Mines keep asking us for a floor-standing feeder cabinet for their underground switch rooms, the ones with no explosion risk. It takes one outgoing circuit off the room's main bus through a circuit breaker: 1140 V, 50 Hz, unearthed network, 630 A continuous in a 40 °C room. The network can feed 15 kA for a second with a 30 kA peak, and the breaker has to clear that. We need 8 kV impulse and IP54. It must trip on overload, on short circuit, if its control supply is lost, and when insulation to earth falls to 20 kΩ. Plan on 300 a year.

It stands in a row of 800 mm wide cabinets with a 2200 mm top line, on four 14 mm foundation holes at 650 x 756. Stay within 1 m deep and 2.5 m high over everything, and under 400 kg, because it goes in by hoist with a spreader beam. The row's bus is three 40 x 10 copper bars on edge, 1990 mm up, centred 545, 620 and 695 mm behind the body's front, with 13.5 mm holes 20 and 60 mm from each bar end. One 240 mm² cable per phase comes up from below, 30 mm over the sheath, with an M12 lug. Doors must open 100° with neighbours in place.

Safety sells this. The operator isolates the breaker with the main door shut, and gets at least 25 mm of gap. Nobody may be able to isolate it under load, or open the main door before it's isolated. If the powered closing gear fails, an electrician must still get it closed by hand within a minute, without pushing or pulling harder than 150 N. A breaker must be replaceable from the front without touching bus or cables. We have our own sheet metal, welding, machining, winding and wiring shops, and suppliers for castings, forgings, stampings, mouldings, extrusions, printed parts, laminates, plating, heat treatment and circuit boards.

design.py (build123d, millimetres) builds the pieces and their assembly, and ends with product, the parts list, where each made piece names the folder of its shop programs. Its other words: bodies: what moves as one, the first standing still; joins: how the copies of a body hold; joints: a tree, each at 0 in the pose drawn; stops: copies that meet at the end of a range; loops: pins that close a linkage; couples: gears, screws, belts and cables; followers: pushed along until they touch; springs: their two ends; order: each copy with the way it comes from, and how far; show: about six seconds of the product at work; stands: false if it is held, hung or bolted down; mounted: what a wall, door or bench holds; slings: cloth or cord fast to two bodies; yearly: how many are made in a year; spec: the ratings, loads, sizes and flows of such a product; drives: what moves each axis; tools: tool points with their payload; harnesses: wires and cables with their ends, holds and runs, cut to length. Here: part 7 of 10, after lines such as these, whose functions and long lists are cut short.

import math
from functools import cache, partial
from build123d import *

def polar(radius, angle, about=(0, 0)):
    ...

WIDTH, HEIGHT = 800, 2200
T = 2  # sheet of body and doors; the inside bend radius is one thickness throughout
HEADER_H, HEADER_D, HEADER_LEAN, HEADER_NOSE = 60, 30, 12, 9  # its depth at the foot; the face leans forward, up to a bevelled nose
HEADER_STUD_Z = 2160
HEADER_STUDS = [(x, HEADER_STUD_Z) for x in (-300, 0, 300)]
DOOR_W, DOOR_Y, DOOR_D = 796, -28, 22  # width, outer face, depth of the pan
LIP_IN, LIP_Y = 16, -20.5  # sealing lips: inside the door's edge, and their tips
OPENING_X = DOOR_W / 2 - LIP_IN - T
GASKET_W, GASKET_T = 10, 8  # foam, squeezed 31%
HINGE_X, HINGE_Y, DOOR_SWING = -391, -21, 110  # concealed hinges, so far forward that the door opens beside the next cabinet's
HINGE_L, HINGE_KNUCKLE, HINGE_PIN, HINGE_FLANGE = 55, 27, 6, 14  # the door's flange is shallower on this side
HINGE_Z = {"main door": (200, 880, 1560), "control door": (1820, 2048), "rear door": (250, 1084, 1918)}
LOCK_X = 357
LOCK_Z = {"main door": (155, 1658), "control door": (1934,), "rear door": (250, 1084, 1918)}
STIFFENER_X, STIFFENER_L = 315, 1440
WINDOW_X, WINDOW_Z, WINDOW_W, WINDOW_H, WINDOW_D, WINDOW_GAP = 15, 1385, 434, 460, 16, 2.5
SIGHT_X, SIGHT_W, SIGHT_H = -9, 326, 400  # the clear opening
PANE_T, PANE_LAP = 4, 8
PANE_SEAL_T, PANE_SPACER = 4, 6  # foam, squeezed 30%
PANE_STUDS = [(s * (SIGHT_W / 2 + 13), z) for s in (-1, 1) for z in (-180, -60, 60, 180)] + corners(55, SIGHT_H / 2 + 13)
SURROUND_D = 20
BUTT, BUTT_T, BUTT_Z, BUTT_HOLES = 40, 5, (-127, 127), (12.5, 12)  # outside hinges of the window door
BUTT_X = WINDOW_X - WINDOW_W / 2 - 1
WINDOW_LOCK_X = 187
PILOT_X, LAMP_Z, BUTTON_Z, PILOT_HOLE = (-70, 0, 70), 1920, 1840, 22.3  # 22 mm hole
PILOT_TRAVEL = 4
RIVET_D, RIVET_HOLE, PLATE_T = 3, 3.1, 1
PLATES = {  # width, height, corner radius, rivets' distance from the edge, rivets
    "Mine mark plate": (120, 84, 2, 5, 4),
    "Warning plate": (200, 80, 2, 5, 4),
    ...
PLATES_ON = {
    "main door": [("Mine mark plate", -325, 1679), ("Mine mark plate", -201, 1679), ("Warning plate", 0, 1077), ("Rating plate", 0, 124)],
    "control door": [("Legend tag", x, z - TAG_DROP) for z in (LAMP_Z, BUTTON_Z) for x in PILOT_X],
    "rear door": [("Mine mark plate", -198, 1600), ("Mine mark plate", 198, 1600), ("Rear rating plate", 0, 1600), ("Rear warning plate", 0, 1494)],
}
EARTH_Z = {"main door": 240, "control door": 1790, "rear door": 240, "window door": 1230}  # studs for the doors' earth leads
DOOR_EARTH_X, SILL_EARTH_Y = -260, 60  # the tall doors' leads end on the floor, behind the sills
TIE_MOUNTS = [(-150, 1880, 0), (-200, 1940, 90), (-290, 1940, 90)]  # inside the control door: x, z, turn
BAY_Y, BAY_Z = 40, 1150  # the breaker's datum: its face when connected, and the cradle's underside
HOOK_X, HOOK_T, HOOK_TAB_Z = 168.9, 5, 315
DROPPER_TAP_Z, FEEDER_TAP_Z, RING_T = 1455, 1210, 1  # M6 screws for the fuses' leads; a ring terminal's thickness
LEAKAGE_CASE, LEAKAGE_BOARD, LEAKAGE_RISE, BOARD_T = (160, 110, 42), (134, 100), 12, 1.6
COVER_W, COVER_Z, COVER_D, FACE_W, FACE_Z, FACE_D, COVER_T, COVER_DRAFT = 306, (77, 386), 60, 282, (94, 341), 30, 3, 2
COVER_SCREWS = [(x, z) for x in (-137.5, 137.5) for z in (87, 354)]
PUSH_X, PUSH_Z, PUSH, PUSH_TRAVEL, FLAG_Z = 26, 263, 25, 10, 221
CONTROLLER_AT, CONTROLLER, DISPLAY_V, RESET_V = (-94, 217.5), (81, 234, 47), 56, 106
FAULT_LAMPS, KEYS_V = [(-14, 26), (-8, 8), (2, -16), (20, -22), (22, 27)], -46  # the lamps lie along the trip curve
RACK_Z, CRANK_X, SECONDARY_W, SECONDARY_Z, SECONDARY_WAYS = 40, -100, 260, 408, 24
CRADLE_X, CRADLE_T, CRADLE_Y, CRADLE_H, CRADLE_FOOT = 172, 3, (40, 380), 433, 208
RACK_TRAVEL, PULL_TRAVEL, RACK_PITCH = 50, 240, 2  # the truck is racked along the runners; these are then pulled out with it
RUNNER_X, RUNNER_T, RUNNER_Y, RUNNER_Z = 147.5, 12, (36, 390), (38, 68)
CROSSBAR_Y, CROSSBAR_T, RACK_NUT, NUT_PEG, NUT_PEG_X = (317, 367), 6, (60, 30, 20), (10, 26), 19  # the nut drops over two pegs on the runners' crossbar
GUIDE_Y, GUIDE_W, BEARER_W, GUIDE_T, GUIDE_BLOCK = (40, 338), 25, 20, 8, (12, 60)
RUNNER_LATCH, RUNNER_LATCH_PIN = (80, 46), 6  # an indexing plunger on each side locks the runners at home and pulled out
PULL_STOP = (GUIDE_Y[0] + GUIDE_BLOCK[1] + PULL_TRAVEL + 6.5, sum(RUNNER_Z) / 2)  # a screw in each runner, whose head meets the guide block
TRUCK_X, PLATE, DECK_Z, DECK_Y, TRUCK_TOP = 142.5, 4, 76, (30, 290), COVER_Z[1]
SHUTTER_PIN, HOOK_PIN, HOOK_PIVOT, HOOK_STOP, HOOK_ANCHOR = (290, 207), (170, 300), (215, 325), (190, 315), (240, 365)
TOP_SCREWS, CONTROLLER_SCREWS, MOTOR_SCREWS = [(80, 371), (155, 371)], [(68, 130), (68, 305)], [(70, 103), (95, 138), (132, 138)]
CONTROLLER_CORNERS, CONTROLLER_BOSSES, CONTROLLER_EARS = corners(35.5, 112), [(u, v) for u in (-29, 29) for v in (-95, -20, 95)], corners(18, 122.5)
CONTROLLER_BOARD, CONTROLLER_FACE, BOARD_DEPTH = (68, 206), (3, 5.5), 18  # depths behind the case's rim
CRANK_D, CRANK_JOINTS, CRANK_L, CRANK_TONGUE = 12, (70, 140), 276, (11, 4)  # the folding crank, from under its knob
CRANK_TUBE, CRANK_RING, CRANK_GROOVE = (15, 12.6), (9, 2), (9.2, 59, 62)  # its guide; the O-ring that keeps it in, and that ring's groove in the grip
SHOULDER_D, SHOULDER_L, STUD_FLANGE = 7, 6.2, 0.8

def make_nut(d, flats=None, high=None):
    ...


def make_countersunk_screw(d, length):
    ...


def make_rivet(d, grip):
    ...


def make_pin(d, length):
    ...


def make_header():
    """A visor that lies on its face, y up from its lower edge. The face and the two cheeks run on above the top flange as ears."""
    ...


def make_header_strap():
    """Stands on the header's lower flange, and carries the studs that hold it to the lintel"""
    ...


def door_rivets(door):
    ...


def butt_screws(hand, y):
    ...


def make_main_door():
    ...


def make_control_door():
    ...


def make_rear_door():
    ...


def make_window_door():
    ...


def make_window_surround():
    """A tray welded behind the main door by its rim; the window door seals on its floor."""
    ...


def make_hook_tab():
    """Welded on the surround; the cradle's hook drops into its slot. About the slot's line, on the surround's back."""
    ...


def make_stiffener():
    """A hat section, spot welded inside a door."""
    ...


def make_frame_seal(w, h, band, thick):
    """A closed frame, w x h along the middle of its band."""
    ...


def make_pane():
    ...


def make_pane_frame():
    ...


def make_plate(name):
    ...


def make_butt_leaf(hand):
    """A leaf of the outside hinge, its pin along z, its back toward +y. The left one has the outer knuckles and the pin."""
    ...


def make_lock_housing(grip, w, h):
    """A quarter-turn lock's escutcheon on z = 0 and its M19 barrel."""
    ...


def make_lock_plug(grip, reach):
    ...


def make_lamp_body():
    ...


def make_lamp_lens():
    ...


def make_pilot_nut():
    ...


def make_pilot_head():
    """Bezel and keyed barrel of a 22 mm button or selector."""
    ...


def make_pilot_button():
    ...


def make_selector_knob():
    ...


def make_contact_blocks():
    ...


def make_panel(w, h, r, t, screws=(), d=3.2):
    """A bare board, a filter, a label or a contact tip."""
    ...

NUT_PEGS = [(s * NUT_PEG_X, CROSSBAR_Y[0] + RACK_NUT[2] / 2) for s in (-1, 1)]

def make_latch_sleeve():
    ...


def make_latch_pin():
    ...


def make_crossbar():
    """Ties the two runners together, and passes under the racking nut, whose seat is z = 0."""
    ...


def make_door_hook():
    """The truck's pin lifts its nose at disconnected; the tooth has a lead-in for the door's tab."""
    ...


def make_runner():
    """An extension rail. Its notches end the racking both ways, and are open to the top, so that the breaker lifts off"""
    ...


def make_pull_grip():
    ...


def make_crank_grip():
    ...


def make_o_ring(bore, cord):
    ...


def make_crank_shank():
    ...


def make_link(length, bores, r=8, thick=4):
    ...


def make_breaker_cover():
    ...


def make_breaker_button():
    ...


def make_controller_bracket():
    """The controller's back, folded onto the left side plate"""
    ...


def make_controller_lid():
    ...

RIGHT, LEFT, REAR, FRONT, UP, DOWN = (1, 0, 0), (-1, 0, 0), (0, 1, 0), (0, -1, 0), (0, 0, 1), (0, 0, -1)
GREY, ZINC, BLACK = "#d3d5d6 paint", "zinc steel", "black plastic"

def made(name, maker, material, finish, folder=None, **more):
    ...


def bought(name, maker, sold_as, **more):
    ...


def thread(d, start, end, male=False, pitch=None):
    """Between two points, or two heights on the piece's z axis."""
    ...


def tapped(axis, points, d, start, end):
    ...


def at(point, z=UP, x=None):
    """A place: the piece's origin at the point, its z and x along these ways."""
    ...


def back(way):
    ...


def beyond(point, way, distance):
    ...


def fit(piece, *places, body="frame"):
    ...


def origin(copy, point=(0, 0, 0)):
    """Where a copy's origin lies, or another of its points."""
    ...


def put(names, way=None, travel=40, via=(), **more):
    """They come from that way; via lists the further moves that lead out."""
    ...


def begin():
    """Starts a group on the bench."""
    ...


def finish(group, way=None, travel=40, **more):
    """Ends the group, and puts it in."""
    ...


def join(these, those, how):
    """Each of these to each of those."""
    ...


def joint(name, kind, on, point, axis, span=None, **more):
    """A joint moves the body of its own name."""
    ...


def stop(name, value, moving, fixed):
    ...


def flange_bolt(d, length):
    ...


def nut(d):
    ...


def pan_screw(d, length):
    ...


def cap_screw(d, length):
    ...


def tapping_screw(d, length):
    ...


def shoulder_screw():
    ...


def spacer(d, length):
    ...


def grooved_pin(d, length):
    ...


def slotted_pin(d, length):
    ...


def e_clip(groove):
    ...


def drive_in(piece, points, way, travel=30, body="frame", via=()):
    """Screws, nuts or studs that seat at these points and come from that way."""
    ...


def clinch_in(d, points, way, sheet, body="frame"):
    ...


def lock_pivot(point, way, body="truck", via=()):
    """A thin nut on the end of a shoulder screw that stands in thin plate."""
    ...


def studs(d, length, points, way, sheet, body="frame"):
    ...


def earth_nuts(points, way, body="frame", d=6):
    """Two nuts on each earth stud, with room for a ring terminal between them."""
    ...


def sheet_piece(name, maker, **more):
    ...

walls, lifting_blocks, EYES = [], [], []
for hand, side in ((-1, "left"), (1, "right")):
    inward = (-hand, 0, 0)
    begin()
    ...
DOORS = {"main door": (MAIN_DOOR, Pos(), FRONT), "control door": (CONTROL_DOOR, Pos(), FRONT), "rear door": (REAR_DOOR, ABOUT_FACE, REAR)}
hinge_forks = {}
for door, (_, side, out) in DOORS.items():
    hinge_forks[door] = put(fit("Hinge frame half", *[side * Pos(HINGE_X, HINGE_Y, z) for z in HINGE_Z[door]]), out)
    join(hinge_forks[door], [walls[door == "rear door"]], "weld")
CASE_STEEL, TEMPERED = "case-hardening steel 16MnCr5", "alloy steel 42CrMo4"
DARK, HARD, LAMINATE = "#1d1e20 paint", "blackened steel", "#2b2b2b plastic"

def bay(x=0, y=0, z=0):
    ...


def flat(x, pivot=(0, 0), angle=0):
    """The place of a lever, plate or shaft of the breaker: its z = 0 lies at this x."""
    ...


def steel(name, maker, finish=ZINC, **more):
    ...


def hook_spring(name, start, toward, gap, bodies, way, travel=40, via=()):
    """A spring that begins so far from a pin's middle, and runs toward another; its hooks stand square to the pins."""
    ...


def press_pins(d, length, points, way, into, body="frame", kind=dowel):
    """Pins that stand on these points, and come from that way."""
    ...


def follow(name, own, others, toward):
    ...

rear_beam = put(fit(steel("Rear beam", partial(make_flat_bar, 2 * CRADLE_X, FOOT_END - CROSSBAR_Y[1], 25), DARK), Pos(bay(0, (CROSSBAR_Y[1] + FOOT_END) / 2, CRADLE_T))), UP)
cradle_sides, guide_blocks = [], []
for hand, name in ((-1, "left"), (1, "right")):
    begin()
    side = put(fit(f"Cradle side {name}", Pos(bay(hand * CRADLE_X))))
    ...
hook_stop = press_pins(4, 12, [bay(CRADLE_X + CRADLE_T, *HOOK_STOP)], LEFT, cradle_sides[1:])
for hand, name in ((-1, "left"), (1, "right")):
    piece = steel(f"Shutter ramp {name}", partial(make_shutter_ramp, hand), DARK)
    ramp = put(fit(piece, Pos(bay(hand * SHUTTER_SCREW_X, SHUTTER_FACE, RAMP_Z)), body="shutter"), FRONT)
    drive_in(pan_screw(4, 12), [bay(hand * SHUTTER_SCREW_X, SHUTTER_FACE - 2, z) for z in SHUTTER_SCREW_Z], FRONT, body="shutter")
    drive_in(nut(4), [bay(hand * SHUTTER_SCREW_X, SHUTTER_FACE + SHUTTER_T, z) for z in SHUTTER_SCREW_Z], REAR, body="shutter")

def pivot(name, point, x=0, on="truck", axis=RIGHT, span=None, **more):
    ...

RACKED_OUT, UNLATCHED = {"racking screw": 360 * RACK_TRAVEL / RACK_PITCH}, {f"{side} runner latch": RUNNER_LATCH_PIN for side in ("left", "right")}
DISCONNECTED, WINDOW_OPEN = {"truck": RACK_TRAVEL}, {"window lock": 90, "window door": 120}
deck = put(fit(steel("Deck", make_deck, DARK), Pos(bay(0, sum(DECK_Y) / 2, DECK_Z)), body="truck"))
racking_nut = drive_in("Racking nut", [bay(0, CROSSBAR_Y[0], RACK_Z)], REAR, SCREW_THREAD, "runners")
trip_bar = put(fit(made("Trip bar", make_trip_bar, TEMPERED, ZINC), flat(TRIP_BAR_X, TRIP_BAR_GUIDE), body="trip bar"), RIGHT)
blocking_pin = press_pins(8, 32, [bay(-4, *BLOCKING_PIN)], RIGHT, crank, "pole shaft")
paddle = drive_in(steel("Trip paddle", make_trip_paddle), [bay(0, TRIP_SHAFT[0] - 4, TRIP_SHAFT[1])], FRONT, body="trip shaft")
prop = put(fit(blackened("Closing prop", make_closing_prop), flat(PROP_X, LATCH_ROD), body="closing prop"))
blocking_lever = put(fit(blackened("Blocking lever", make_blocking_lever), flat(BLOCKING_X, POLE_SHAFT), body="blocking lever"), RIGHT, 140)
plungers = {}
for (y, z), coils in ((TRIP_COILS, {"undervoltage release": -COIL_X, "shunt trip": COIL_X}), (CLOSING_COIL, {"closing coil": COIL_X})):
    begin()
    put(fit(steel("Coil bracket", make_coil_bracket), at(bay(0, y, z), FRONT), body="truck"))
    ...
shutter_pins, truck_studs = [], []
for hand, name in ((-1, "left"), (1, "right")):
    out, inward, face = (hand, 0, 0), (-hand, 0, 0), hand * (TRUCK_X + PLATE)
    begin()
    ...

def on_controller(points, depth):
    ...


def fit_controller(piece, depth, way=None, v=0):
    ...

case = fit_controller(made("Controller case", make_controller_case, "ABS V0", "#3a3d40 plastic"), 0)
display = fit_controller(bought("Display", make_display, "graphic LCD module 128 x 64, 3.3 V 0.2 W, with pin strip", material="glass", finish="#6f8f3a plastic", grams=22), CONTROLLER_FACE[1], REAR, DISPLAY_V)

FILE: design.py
bought("Light pipe", partial(make_pin, 3.2, 13.5), "press-in light pipe 3.2 x 13.5", material="PC", finish="clear", grams=0.1)
join(drive_in("Light pipe", on_controller(FAULT_LAMPS, CONTROLLER_FACE[0]), REAR, 50, "truck"), case, "press")
reset_button = fit_controller("Reset button", CONTROLLER_FACE[0], FRONT, RESET_V)
drive_in("Switch nut", on_controller([(0, RESET_V)], CONTROLLER_FACE[1]), REAR, 50, "truck")
made("Controller board", partial(make_panel, *CONTROLLER_BOARD, 2, BOARD_T, CONTROLLER_BOSSES), "FR4", "green plastic")
join(display, fit_controller("Controller board", BOARD_DEPTH + BOARD_T, REAR), "solder")
drive_in(tapping_screw(2.9, 9.5), on_controller(CONTROLLER_BOSSES, BOARD_DEPTH + BOARD_T), REAR, 50, "truck")
steel("Controller bracket", make_controller_bracket, threads=tapped("z", CONTROLLER_EARS, 3, 0, -3))
clinch_in(5, [bay(3 - TRUCK_X, *p) for p in CONTROLLER_SCREWS], RIGHT, fit_controller("Controller bracket", CONTROLLER[2], REAR), "truck")
drive_in(pan_screw(3, 8), on_controller(CONTROLLER_EARS, CONTROLLER[2] - 3), FRONT, 50, "truck")
fit_controller(made("Controller lid", make_controller_lid, "PC", "clear"), 0, FRONT)
drive_in(tapping_screw(2.9, 9.5), on_controller(CONTROLLER_CORNERS, -2), FRONT, body="truck")
finish("controller", FRONT, 100)
drive_in(flange_bolt(5, 12), [bay(-TRUCK_X - PLATE, *p) for p in CONTROLLER_SCREWS], LEFT, body="truck")

begin()
cover = put(fit(made("Breaker cover", make_breaker_cover, "PC V0", "#26282b plastic"), at(bay(), FRONT), body="truck"))
label = bought("Breaker label", partial(make_panel, 145, 30, 1, 0.5), "self-adhesive rating label 145 x 30", material="polyester", finish="white plastic", grams=3)
join(drive_in(label, [bay(51.5, FACE_D, 360.5)], FRONT, body="truck"), cover, "glue")
buttons = {}
for name, x, tint in (("Off button", -PUSH_X, "#d0202a plastic"), ("On button", PUSH_X, "#12a868 plastic")):
    body = name.lower()
    hook_spring("Button spring", bay(x, 10 + PUSH_TRAVEL, PUSH_Z), bay(x, 0, PUSH_Z), 0, ("truck", body), FRONT)
    buttons[body] = drive_in(made(name, make_breaker_button, "PA12", tint, "breaker_button"), [bay(x, 0, PUSH_Z)], FRONT, 60, body)
    clip = put(fit(e_clip(6), at(bay(x, 13 + PUSH_TRAVEL, PUSH_Z), REAR, DOWN), body=body), UP, 20)
    joint(body, "slide", "truck", bay(x, 0, PUSH_Z), REAR, (0, PUSH_TRAVEL))
    stop(body, 0, clip, cover)
    stop(body, PUSH_TRAVEL, buttons[body], cover)
finish("breaker cover", FRONT, 80)
drive_in(pan_screw(5, 12), [bay(x, FACE_D, z) for x, z in COVER_SCREWS], FRONT, 50, "truck")
follow("trip shaft", paddle, buttons["off button"] + plungers["shunt trip"] + plungers["undervoltage release"] + trip_bar, -1)
follow("closing prop", prop, buttons["on button"] + plungers["closing coil"], -1)
follow("blocking lever", blocking_lever, blocking_pin + prop, 1)

begin()
CRANK_OUT, KNUCKLES = {"stowed crank": 280}, [(DECK_Y[0] + y, RACK_Z) for y in CRANK_JOINTS]
made("Crank arm", partial(make_link, CRANK_JOINTS[1] - CRANK_JOINTS[0], (3.98, 3.98), CRANK_TONGUE[0] / 2 - 0.1, CRANK_TONGUE[1]), TEMPERED, ZINC)
crank_arm = put(fit("Crank arm", flat(CRANK_X - CRANK_TONGUE[1] / 2, KNUCKLES[0]), body="crank arm"))
forks, knuckle_pins = [], []
for name, maker, knuckle, way, body in (("Crank grip", make_crank_grip, KNUCKLES[0], FRONT, "stowed crank"), ("Crank shank", make_crank_shank, KNUCKLES[1], REAR, "crank shank")):
    forks.append(drive_in(made(name, maker, TEMPERED, ZINC), [bay(CRANK_X, *knuckle)], way, body=body))
    knuckle_pins += press_pins(4, 10, [bay(CRANK_X - 5, *knuckle)], RIGHT, forks[-1], body, slotted_pin)  # tight in the arm's eye too, so that the crank stays as it is set
bought("Crank ring", partial(make_o_ring, CRANK_GROOVE[0], CRANK_RING[1]), f"O-ring {CRANK_RING[0]} x {CRANK_RING[1]}, NBR 70", material="rubber NBR", finish="black rubber")
put(fit("Crank ring", at(origin(forks[0][0], (0, 0, sum(CRANK_GROOVE[1:]) / 2)), FRONT), body="stowed crank"), in_place="opened")
finish("crank", FRONT, 290)
joint("stowed crank", "slide", "truck", bay(CRANK_X, DECK_Y[0], RACK_Z), FRONT, (0, CRANK_OUT["stowed crank"]), comes_out=True, after=WINDOW_OPEN)
stop("stowed crank", 0, forks[0], deck)
for name, knuckle, on, fork, pin in zip(("crank arm", "crank shank"), KNUCKLES, ("stowed crank", "crank arm"), forks, knuckle_pins):  # it is stowed straight, and folded to a Z for use
    pivot(name, knuckle, CRANK_X, on, span=(-90, 90), after=WINDOW_OPEN | CRANK_OUT, holds_by=[pin, *crank_arm])
    for value in (-90, 90):
        stop(name, value, crank_arm, fork)

# ---------------------------------------------------------------- the breaker is set on its runners, and slid into the cradle with them
begin()
NUT_SEAT = RACK_Z - RACK_NUT[1] / 2
crossbar = put(fit(steel("Crossbar", make_crossbar), Pos(bay(z=NUT_SEAT)), body="runners"))
join(drive_in(steel("Nut peg", partial(make_pin, *NUT_PEG)), [bay(*p, NUT_SEAT - CROSSBAR_T) for p in NUT_PEGS], UP, body="runners"), crossbar, "weld")
steel("Runner", make_runner, threads=tapped("y", [(0, sum(RUNNER_Z) / 2)], 5, RUNNER_Y[0], RUNNER_Y[0] + 14) + tapped("x", [PULL_STOP], 8, RUNNER_T / 2, -RUNNER_T / 2))
runners = [put(fit("Runner", Pos(bay(way[0] * (RUNNER_X + RUNNER_T / 2))), body="runners"), way)[0] for way in (LEFT, RIGHT)]
join(runners, crossbar, "weld")
for way in (LEFT, RIGHT):
    nose = bay(way[0] * (RUNNER_X + RUNNER_T / 2), RUNNER_Y[0], sum(RUNNER_Z) / 2)
    put(fit(made("Pull grip", make_pull_grip, "PA12", "#a9c4b4 plastic"), at(nose, FRONT, way), body="runners"), FRONT)
    drive_in(cap_screw(5, 20), [beyond(nose, FRONT, 12)], FRONT, body="runners")
finish("runners", DOWN, 80)
join(racking_nut, crossbar, "rests")
finish("breaker", FRONT, 480)
LATCH = f"indexing plunger M10, sprung pin {RUNNER_LATCH_PIN}, with knob and rest position"
bought("Runner latch sleeve", make_latch_sleeve, LATCH, material="steel", finish=ZINC, threads=[thread(10, -1, -CRADLE_T - GUIDE_BLOCK[0], True)])
bought("Runner latch pin", make_latch_pin, LATCH, material="steel", finish=HARD, grams=16)
pull_stops = []
for name, way in zip(UNLATCHED, (LEFT, RIGHT)):
    pull_stops += drive_in(cap_screw(8, 10), [bay(way[0] * (RUNNER_X + RUNNER_T), *PULL_STOP)], way, 50, "runners", [(0, -450, 0)])
    place = at(bay(way[0] * (CRADLE_X + CRADLE_T), *RUNNER_LATCH), way)
    put(fit("Runner latch sleeve", place) + fit("Runner latch pin", place, body=name), way)
    joint(name, "slide", "frame", place.position, way, (0, RUNNER_LATCH_PIN))
for value in (0, RACK_TRAVEL):
    stop("truck", value, truck_studs, runners)
stop("runners", 0, crossbar, rear_beam)
stop("runners", PULL_TRAVEL, pull_stops, guide_blocks)
follow("shutter", ramp, shutter_pins[1:], 1)


# ---------------------------------------------------------------- doors
def fit_lock(name, door, place, out, grip, reach, face, finish, kind):
    """A quarter-turn lock on the door's outer face; its cam lies behind the frame."""
    sold_as = f"quarter-turn cam lock M19, {kind.lower()} escutcheon {face[0]} x {face[1]}, grip {grip}, cam {reach}, IP65"
    bought(f"{kind} lock housing", partial(make_lock_housing, grip, *face), sold_as, material="zinc die-cast", finish=finish, grams=48, threads=[thread(19, 0, 0.1 - grip, True, 1)])
    bought(f"{kind} lock plug", partial(make_lock_plug, grip, reach), sold_as, material="zinc die-cast, with a steel cam", finish="chrome", grams=50)
    bought("Lock nut", partial(make_nut, 19, 22, 4), "panel nut M19 x 1, 22 across flats", material="steel", finish=ZINC, threads=[thread(19, 0, 4, pitch=1)])
    housing = put(fit(f"{kind} lock housing", place, body=door), out)
    put(fit("Lock nut", place * Pos(0, 0, -T - 4) * Rot(0, 0, 30), body=door), back(out))
    plug = put(fit(f"{kind} lock plug", place, body=name), back(out))
    joint(name, "hinge", door, place.position, out, (0, 90), holds_by=[plug[0], housing[0]])


bought("Plate rivet", partial(make_rivet, RIVET_D, T + PLATE_T), f"RIVET {RIVET_D}x{T + PLATE_T}")
PLATE_FINISH = {"Mine mark plate": "#e09a14 paint", "Rating plate": "#17130f paint", "Legend tag": "#1b2c48 paint"}
for name in PLATES:
    made(name, partial(make_plate, name), "stainless steel 304", PLATE_FINISH.get(name, "stainless steel"))
sheet_piece("Door stiffener", make_stiffener)
DOOR_MAKERS = {"main door": make_main_door, "control door": make_control_door, "rear door": make_rear_door}
INSIDE = DOOR_Y + T
LOCKS = {door: {f"{door} lock {k + 1}": 90 for k in range(len(heights))} for door, heights in LOCK_Z.items()}
door_earths = {}


def earth_stud(door):
    return tuple((DOORS[door][1] * Pos(DOOR_EARTH_X, INSIDE, EARTH_Z[door])).position)


def weld_door(door):
    edges, side, out = DOORS[door]
    middle = sum(edges) / 2
    leaf = put(fit(sheet_piece(door.capitalize(), DOOR_MAKERS[door]), side * at((0, DOOR_Y, middle), REAR), body=door))
    join(put(fit("Hinge door half", *[side * Pos(HINGE_X, HINGE_Y, z) for z in HINGE_Z[door]], body=door), back(out)), leaf, "weld")
    if edges[1] - edges[0] > STIFFENER_L:
        join(put(fit("Door stiffener", *[side * at((s * STIFFENER_X, INSIDE, middle), REAR) for s in (-1, 1)], body=door), back(out)), leaf, "weld")
    door_earths[door] = studs(6, 16, [earth_stud(door)], back(out), leaf, door)[0]
    return leaf


def equip_door(door, leaf):
    edges, side, out = DOORS[door]
    lips = (2 * OPENING_X + T, edges[1] - edges[0] - 2 * LIP_IN - T)
    gasket = bought(f"{door.capitalize()} gasket", partial(make_frame_seal, *lips, GASKET_W, GASKET_T), f"self-adhesive EPDM foam strip {GASKET_W} x {GASKET_T}, {2 * sum(lips):.0f} long", material="foam", finish="black rubber")
    join(put(fit(gasket, side * at((0, INSIDE, sum(edges) / 2), REAR), body=door), back(out)), leaf, "glue")
    earth_nuts([beyond(earth_stud(door), out, -STUD_FLANGE)], back(out), door)
    put([fit(name, side * at((x, DOOR_Y, z), FRONT), body=door)[0] for name, x, z in PLATES_ON[door]], out)
    put(fit("Plate rivet", *[side * at((x, DOOR_Y - PLATE_T, z), FRONT) for x, z in door_rivets(door)], body=door), out)
    for name, z in zip(LOCKS[door], LOCK_Z[door]):
        fit_lock(name, door, side * at((LOCK_X, DOOR_Y, z), FRONT), out, T - DOOR_Y, 35, (28, 42), "black paint", "Oval")


def hang_door(door, leaf, first={}):
    """The door's cams are hooked behind the frame and its knuckles swung into the forks; then the pins are driven in."""
    edges, side, out = DOORS[door]
    middle = sum(edges) / 2
    finish(door, turn={"at": list((side * Pos(OPENING_X, T, middle)).position), "axis": list(UP), "angle": 1.2}, path=[[13 * out[1], 0, 0], [0, 120 * out[1], 0]])
    for z, fork in zip(HINGE_Z[door], hinge_forks[door]):
        pin = fit(grooved_pin(HINGE_PIN, HINGE_L), side * Pos(HINGE_X, HINGE_Y, z - HINGE_L / 2))
        join(put(pin, DOWN if z > middle else UP, HINGE_L + 2, [(0, -14 * out[1], 0), (60 * out[1], 0, 0)]), [fork], "press")
    joint(door, "hinge", "frame", (side * Pos(HINGE_X, HINGE_Y, middle)).position, DOWN, (0, DOOR_SWING), after={**LOCKS[door], **first}, holds_by="hand")
    stop(door, DOOR_SWING, leaf, [walls[door == "rear door"]])


begin()
leaf = weld_door("rear door")
equip_door("rear door", leaf)
hang_door("rear door", leaf)

begin()
leaf = weld_door("main door")
SURROUND_Y = INSIDE + SURROUND_D
surround = put(fit(sheet_piece("Window surround", make_window_surround), at((WINDOW_X, SURROUND_Y, WINDOW_Z), FRONT), body="main door"), REAR)
join(surround, leaf, "weld")
join(put(fit(sheet_piece("Hook tab", make_hook_tab), Pos(HOOK_X, SURROUND_Y, BAY_Z + HOOK_TAB_Z), body="main door"), REAR), surround, "weld")
WINDOW_EARTH = (DOOR_EARTH_X, INSIDE, EARTH_Z["window door"])
window_earth = studs(6, 16, [WINDOW_EARTH], REAR, leaf, "main door")[0]
equip_door("main door", leaf)
earth_nuts([beyond(WINDOW_EARTH, REAR, STUD_FLANGE)], REAR, "main door")
clinch_in(4, butt_screws(-1, INSIDE), REAR, leaf, "main door")
bought("Window gasket", partial(make_frame_seal, WINDOW_W - T, WINDOW_H - T, GASKET_W, 6), f"self-adhesive EPDM foam strip {GASKET_W} x 6, {2 * (WINDOW_W + WINDOW_H - 2 * T)} long", material="foam", finish="black rubber")
join(put(fit("Window gasket", at((WINDOW_X, SURROUND_Y - T, WINDOW_Z), FRONT), body="main door"), FRONT), surround, "glue")
hang_door("main door", leaf, DISCONNECTED)

hook = put(fit(steel("Door hook", make_door_hook, DARK), flat(HOOK_X - HOOK_T / 2, HOOK_PIVOT), body="door hook"), UP, 18, [(0, -400, 0)])
drive_in(shoulder_screw(), [bay(CRADLE_X, *HOOK_PIVOT)], LEFT, 14, via=[(0, 0, 85), (0, -400, 0)])
lock_pivot(bay(CRADLE_X + CRADLE_T, *HOOK_PIVOT), RIGHT, "frame", [(0, 0, 40), (0, -400, 0)])
hook_spring("Return spring", bay(HOOK_X, *HOOK_ANCHOR), bay(HOOK_X, HOOK_ANCHOR[0], HOOK_PIVOT[1]), 2, ("frame", "door hook"), FRONT, 400)
joint("door hook", "hinge", "frame", bay(HOOK_X, *HOOK_PIVOT), LEFT, (0, 4))
stop("door hook", 0, hook, hook_stop)
follow("door hook", hook, hook_lifter, -1)

begin()
window = put(fit(sheet_piece("Window door", make_window_door), at((WINDOW_X, DOOR_Y, WINDOW_Z), REAR), body="window door"))
PANE_SEATS = [(SIGHT_X + u, INSIDE, WINDOW_Z + v) for u, v in PANE_STUDS]
pane_earth = studs(4, 16, PANE_SEATS, REAR, window, "window door")[1]
clinch_in(4, butt_screws(1, INSIDE), REAR, window, "window door")
drive_in(spacer(4, PANE_SPACER), [beyond(p, REAR, STUD_FLANGE) for p in PANE_SEATS], REAR, body="window door")
PANE_RIM, PANE_Y = (SIGHT_W + PANE_LAP, SIGHT_H + PANE_LAP), INSIDE + STUD_FLANGE + PANE_SPACER - PANE_T
bought("Pane seal", partial(make_frame_seal, *PANE_RIM, PANE_LAP, PANE_SEAL_T), f"self-adhesive EPDM foam strip {PANE_LAP} x {PANE_SEAL_T}, {2 * sum(PANE_RIM)} long", material="foam", finish="black rubber")
for piece, y in (("Pane seal", INSIDE), (made("Pane", make_pane, "PC", "clear"), PANE_Y), (sheet_piece("Pane frame", make_pane_frame), PANE_Y + PANE_T)):
    put(fit(piece, at((SIGHT_X, y, WINDOW_Z), REAR), body="window door"), REAR)
join(["Pane seal-1"], window, "glue")
PANE_GRIP = STUD_FLANGE + PANE_SPACER + T
drive_in(nut(4), [beyond(p, REAR, PANE_GRIP + RING_T * (k == 1)) for k, p in enumerate(PANE_SEATS)], REAR, body="window door")  # one also holds the earth lead
fit_lock("window lock", "window door", at((WINDOW_LOCK_X, DOOR_Y, WINDOW_Z), FRONT), FRONT, SURROUND_Y - DOOR_Y, 40, (36, 36), "chrome", "Round")
BUTT_PIN = (BUTT_X, DOOR_Y - BUTT_T, WINDOW_Z)
finish("window door", turn={"at": [WINDOW_X + WINDOW_W / 2 - 15, SURROUND_Y, WINDOW_Z], "axis": list(UP), "angle": 3}, path=[[-11, -0.5, 0], [0, -60, 0]])
BUTT_HINGE = f"die-cast butt hinge {BUTT} x {BUTT}, black, for M4 countersunk screws"
bought("Window hinge fixed leaf", partial(make_butt_leaf, -1), BUTT_HINGE, material="zinc die-cast", finish="black paint", grams=30)
bought("Window hinge moving leaf", partial(make_butt_leaf, 1), BUTT_HINGE, material="zinc die-cast", finish="black paint", grams=25)
bought("Countersunk screw M4x12", partial(make_countersunk_screw, 4, 12), "ISO10642 M4x12", finish="blackened steel")
for z in BUTT_Z:
    place = Pos(beyond(BUTT_PIN, UP, z))
    leaves = put(fit("Window hinge moving leaf", place, body="window door") + fit("Window hinge fixed leaf", place, body="main door"), FRONT)
for hand, body in ((-1, "main door"), (1, "window door")):
    drive_in("Countersunk screw M4x12", butt_screws(hand, BUTT_PIN[1]), FRONT, body=body)
joint("window door", "hinge", "main door", BUTT_PIN, DOWN, (0, 180), after={"window lock": 90}, holds_by="hand")
stop("window door", 180, leaves[:1], leaves[1:])

begin()
leaf = weld_door("control door")
equip_door("control door", leaf)
bought("Pilot nut", make_pilot_nut, "ring nut M22 x 1.5 for pilot devices", material="PA6", finish=BLACK, grams=2.5, threads=[thread(22, 0, 5, pitch=1.5)])
for x, colour, tint in zip(PILOT_X, ("Green", "Yellow", "Red"), ("#10c49a", "#ecd93c", "#e01420")):
    sold_as, place = f"LED pilot light 22 mm, domed lens, 220 V AC 4 W, {colour.lower()}", at((x, DOOR_Y, LAMP_Z), FRONT)
    bought(f"{colour} lamp body", make_lamp_body, sold_as, material="PA6", finish=BLACK, grams=14, threads=[thread(22, 0, -27, True, 1.5)])
    bought(f"{colour} lamp lens", make_lamp_lens, sold_as, material="PC", finish=f"{tint} plastic", grams=3.6)
    join(*[put(fit(f"{colour} lamp {part}", place, body="control door"), FRONT, 50) for part in ("body", "lens")], "press")
CONTROLS = (
    ("Open button", "industrial push button 22 mm, momentary, red, 1 NO + 1 NC", make_pilot_button, "#d8323c plastic", "chrome"),
    ("Selector", "local-remote selector 22 mm, short knob, maintained, 1 NO + 1 NC", make_selector_knob, BLACK, BLACK),
    ("Close button", "industrial push button 22 mm, momentary, green, 1 NO + 1 NC", make_pilot_button, "#12c487 plastic", "chrome"),
)

for x, (name, sold_as, maker, tint, bezel) in zip(PILOT_X, CONTROLS):
    place = at((x, DOOR_Y, BUTTON_Z), FRONT)
    head = fit(bought(f"{name} head", make_pilot_head, sold_as, material="PA6", finish=bezel, grams=12, threads=[thread(22, -2, -14, True, 1.5)]), place, body="control door")
    cap = fit(bought(f"{name} cap", maker, sold_as, material="PC", finish=tint, grams=4), place, body=name.lower())
    put(head + cap, FRONT)
    if maker is make_selector_knob:
        joint(name.lower(), "hinge", "control door", place.position, FRONT, (0, 90), holds_by=[cap[0], head[0]])
    else:
        joint(name.lower(), "slide", "control door", place.position, REAR, (0, PILOT_TRAVEL))
drive_in("Pilot nut", [(x, INSIDE, z) for z in (LAMP_Z, BUTTON_Z) for x in PILOT_X], REAR, 50, "control door")
for x, (name, sold_as, *_) in zip(PILOT_X, CONTROLS):
    put(fit(bought(f"{name} contacts", make_contact_blocks, sold_as, material="PA6", finish="grey plastic", grams=31), at((x, DOOR_Y, BUTTON_Z), FRONT), body="control door"), REAR)
tie_mounts = put(fit("Tie mount", *[at((x, INSIDE, z), REAR) * Rot(0, 0, turn) for x, z, turn in TIE_MOUNTS], body="control door"), REAR)
join(tie_mounts, leaf, "glue")
hang_door("control door", leaf)

HEADER_PAINT = "#0c1016 paint"
begin()
header = put(fit(made("Header", make_header, "steel DC01", HEADER_PAINT), at((0, -HEADER_D, HEIGHT - HEADER_H), (0, *polar(1, HEADER_LEAN)), LEFT)))
begin()
strap = put(fit(made("Header strap", make_header_strap, "steel DC01", HEADER_PAINT), at((0, -T, HEADER_STUD_Z), REAR)))
join(put(fit("Clinch stud M6x15", *[at((x, -T, z), REAR) for x, z in HEADER_STUDS]), FRONT), strap, "press")
finish("header strap", REAR)
join(strap, header, "weld")
finish("header", FRONT, 50)
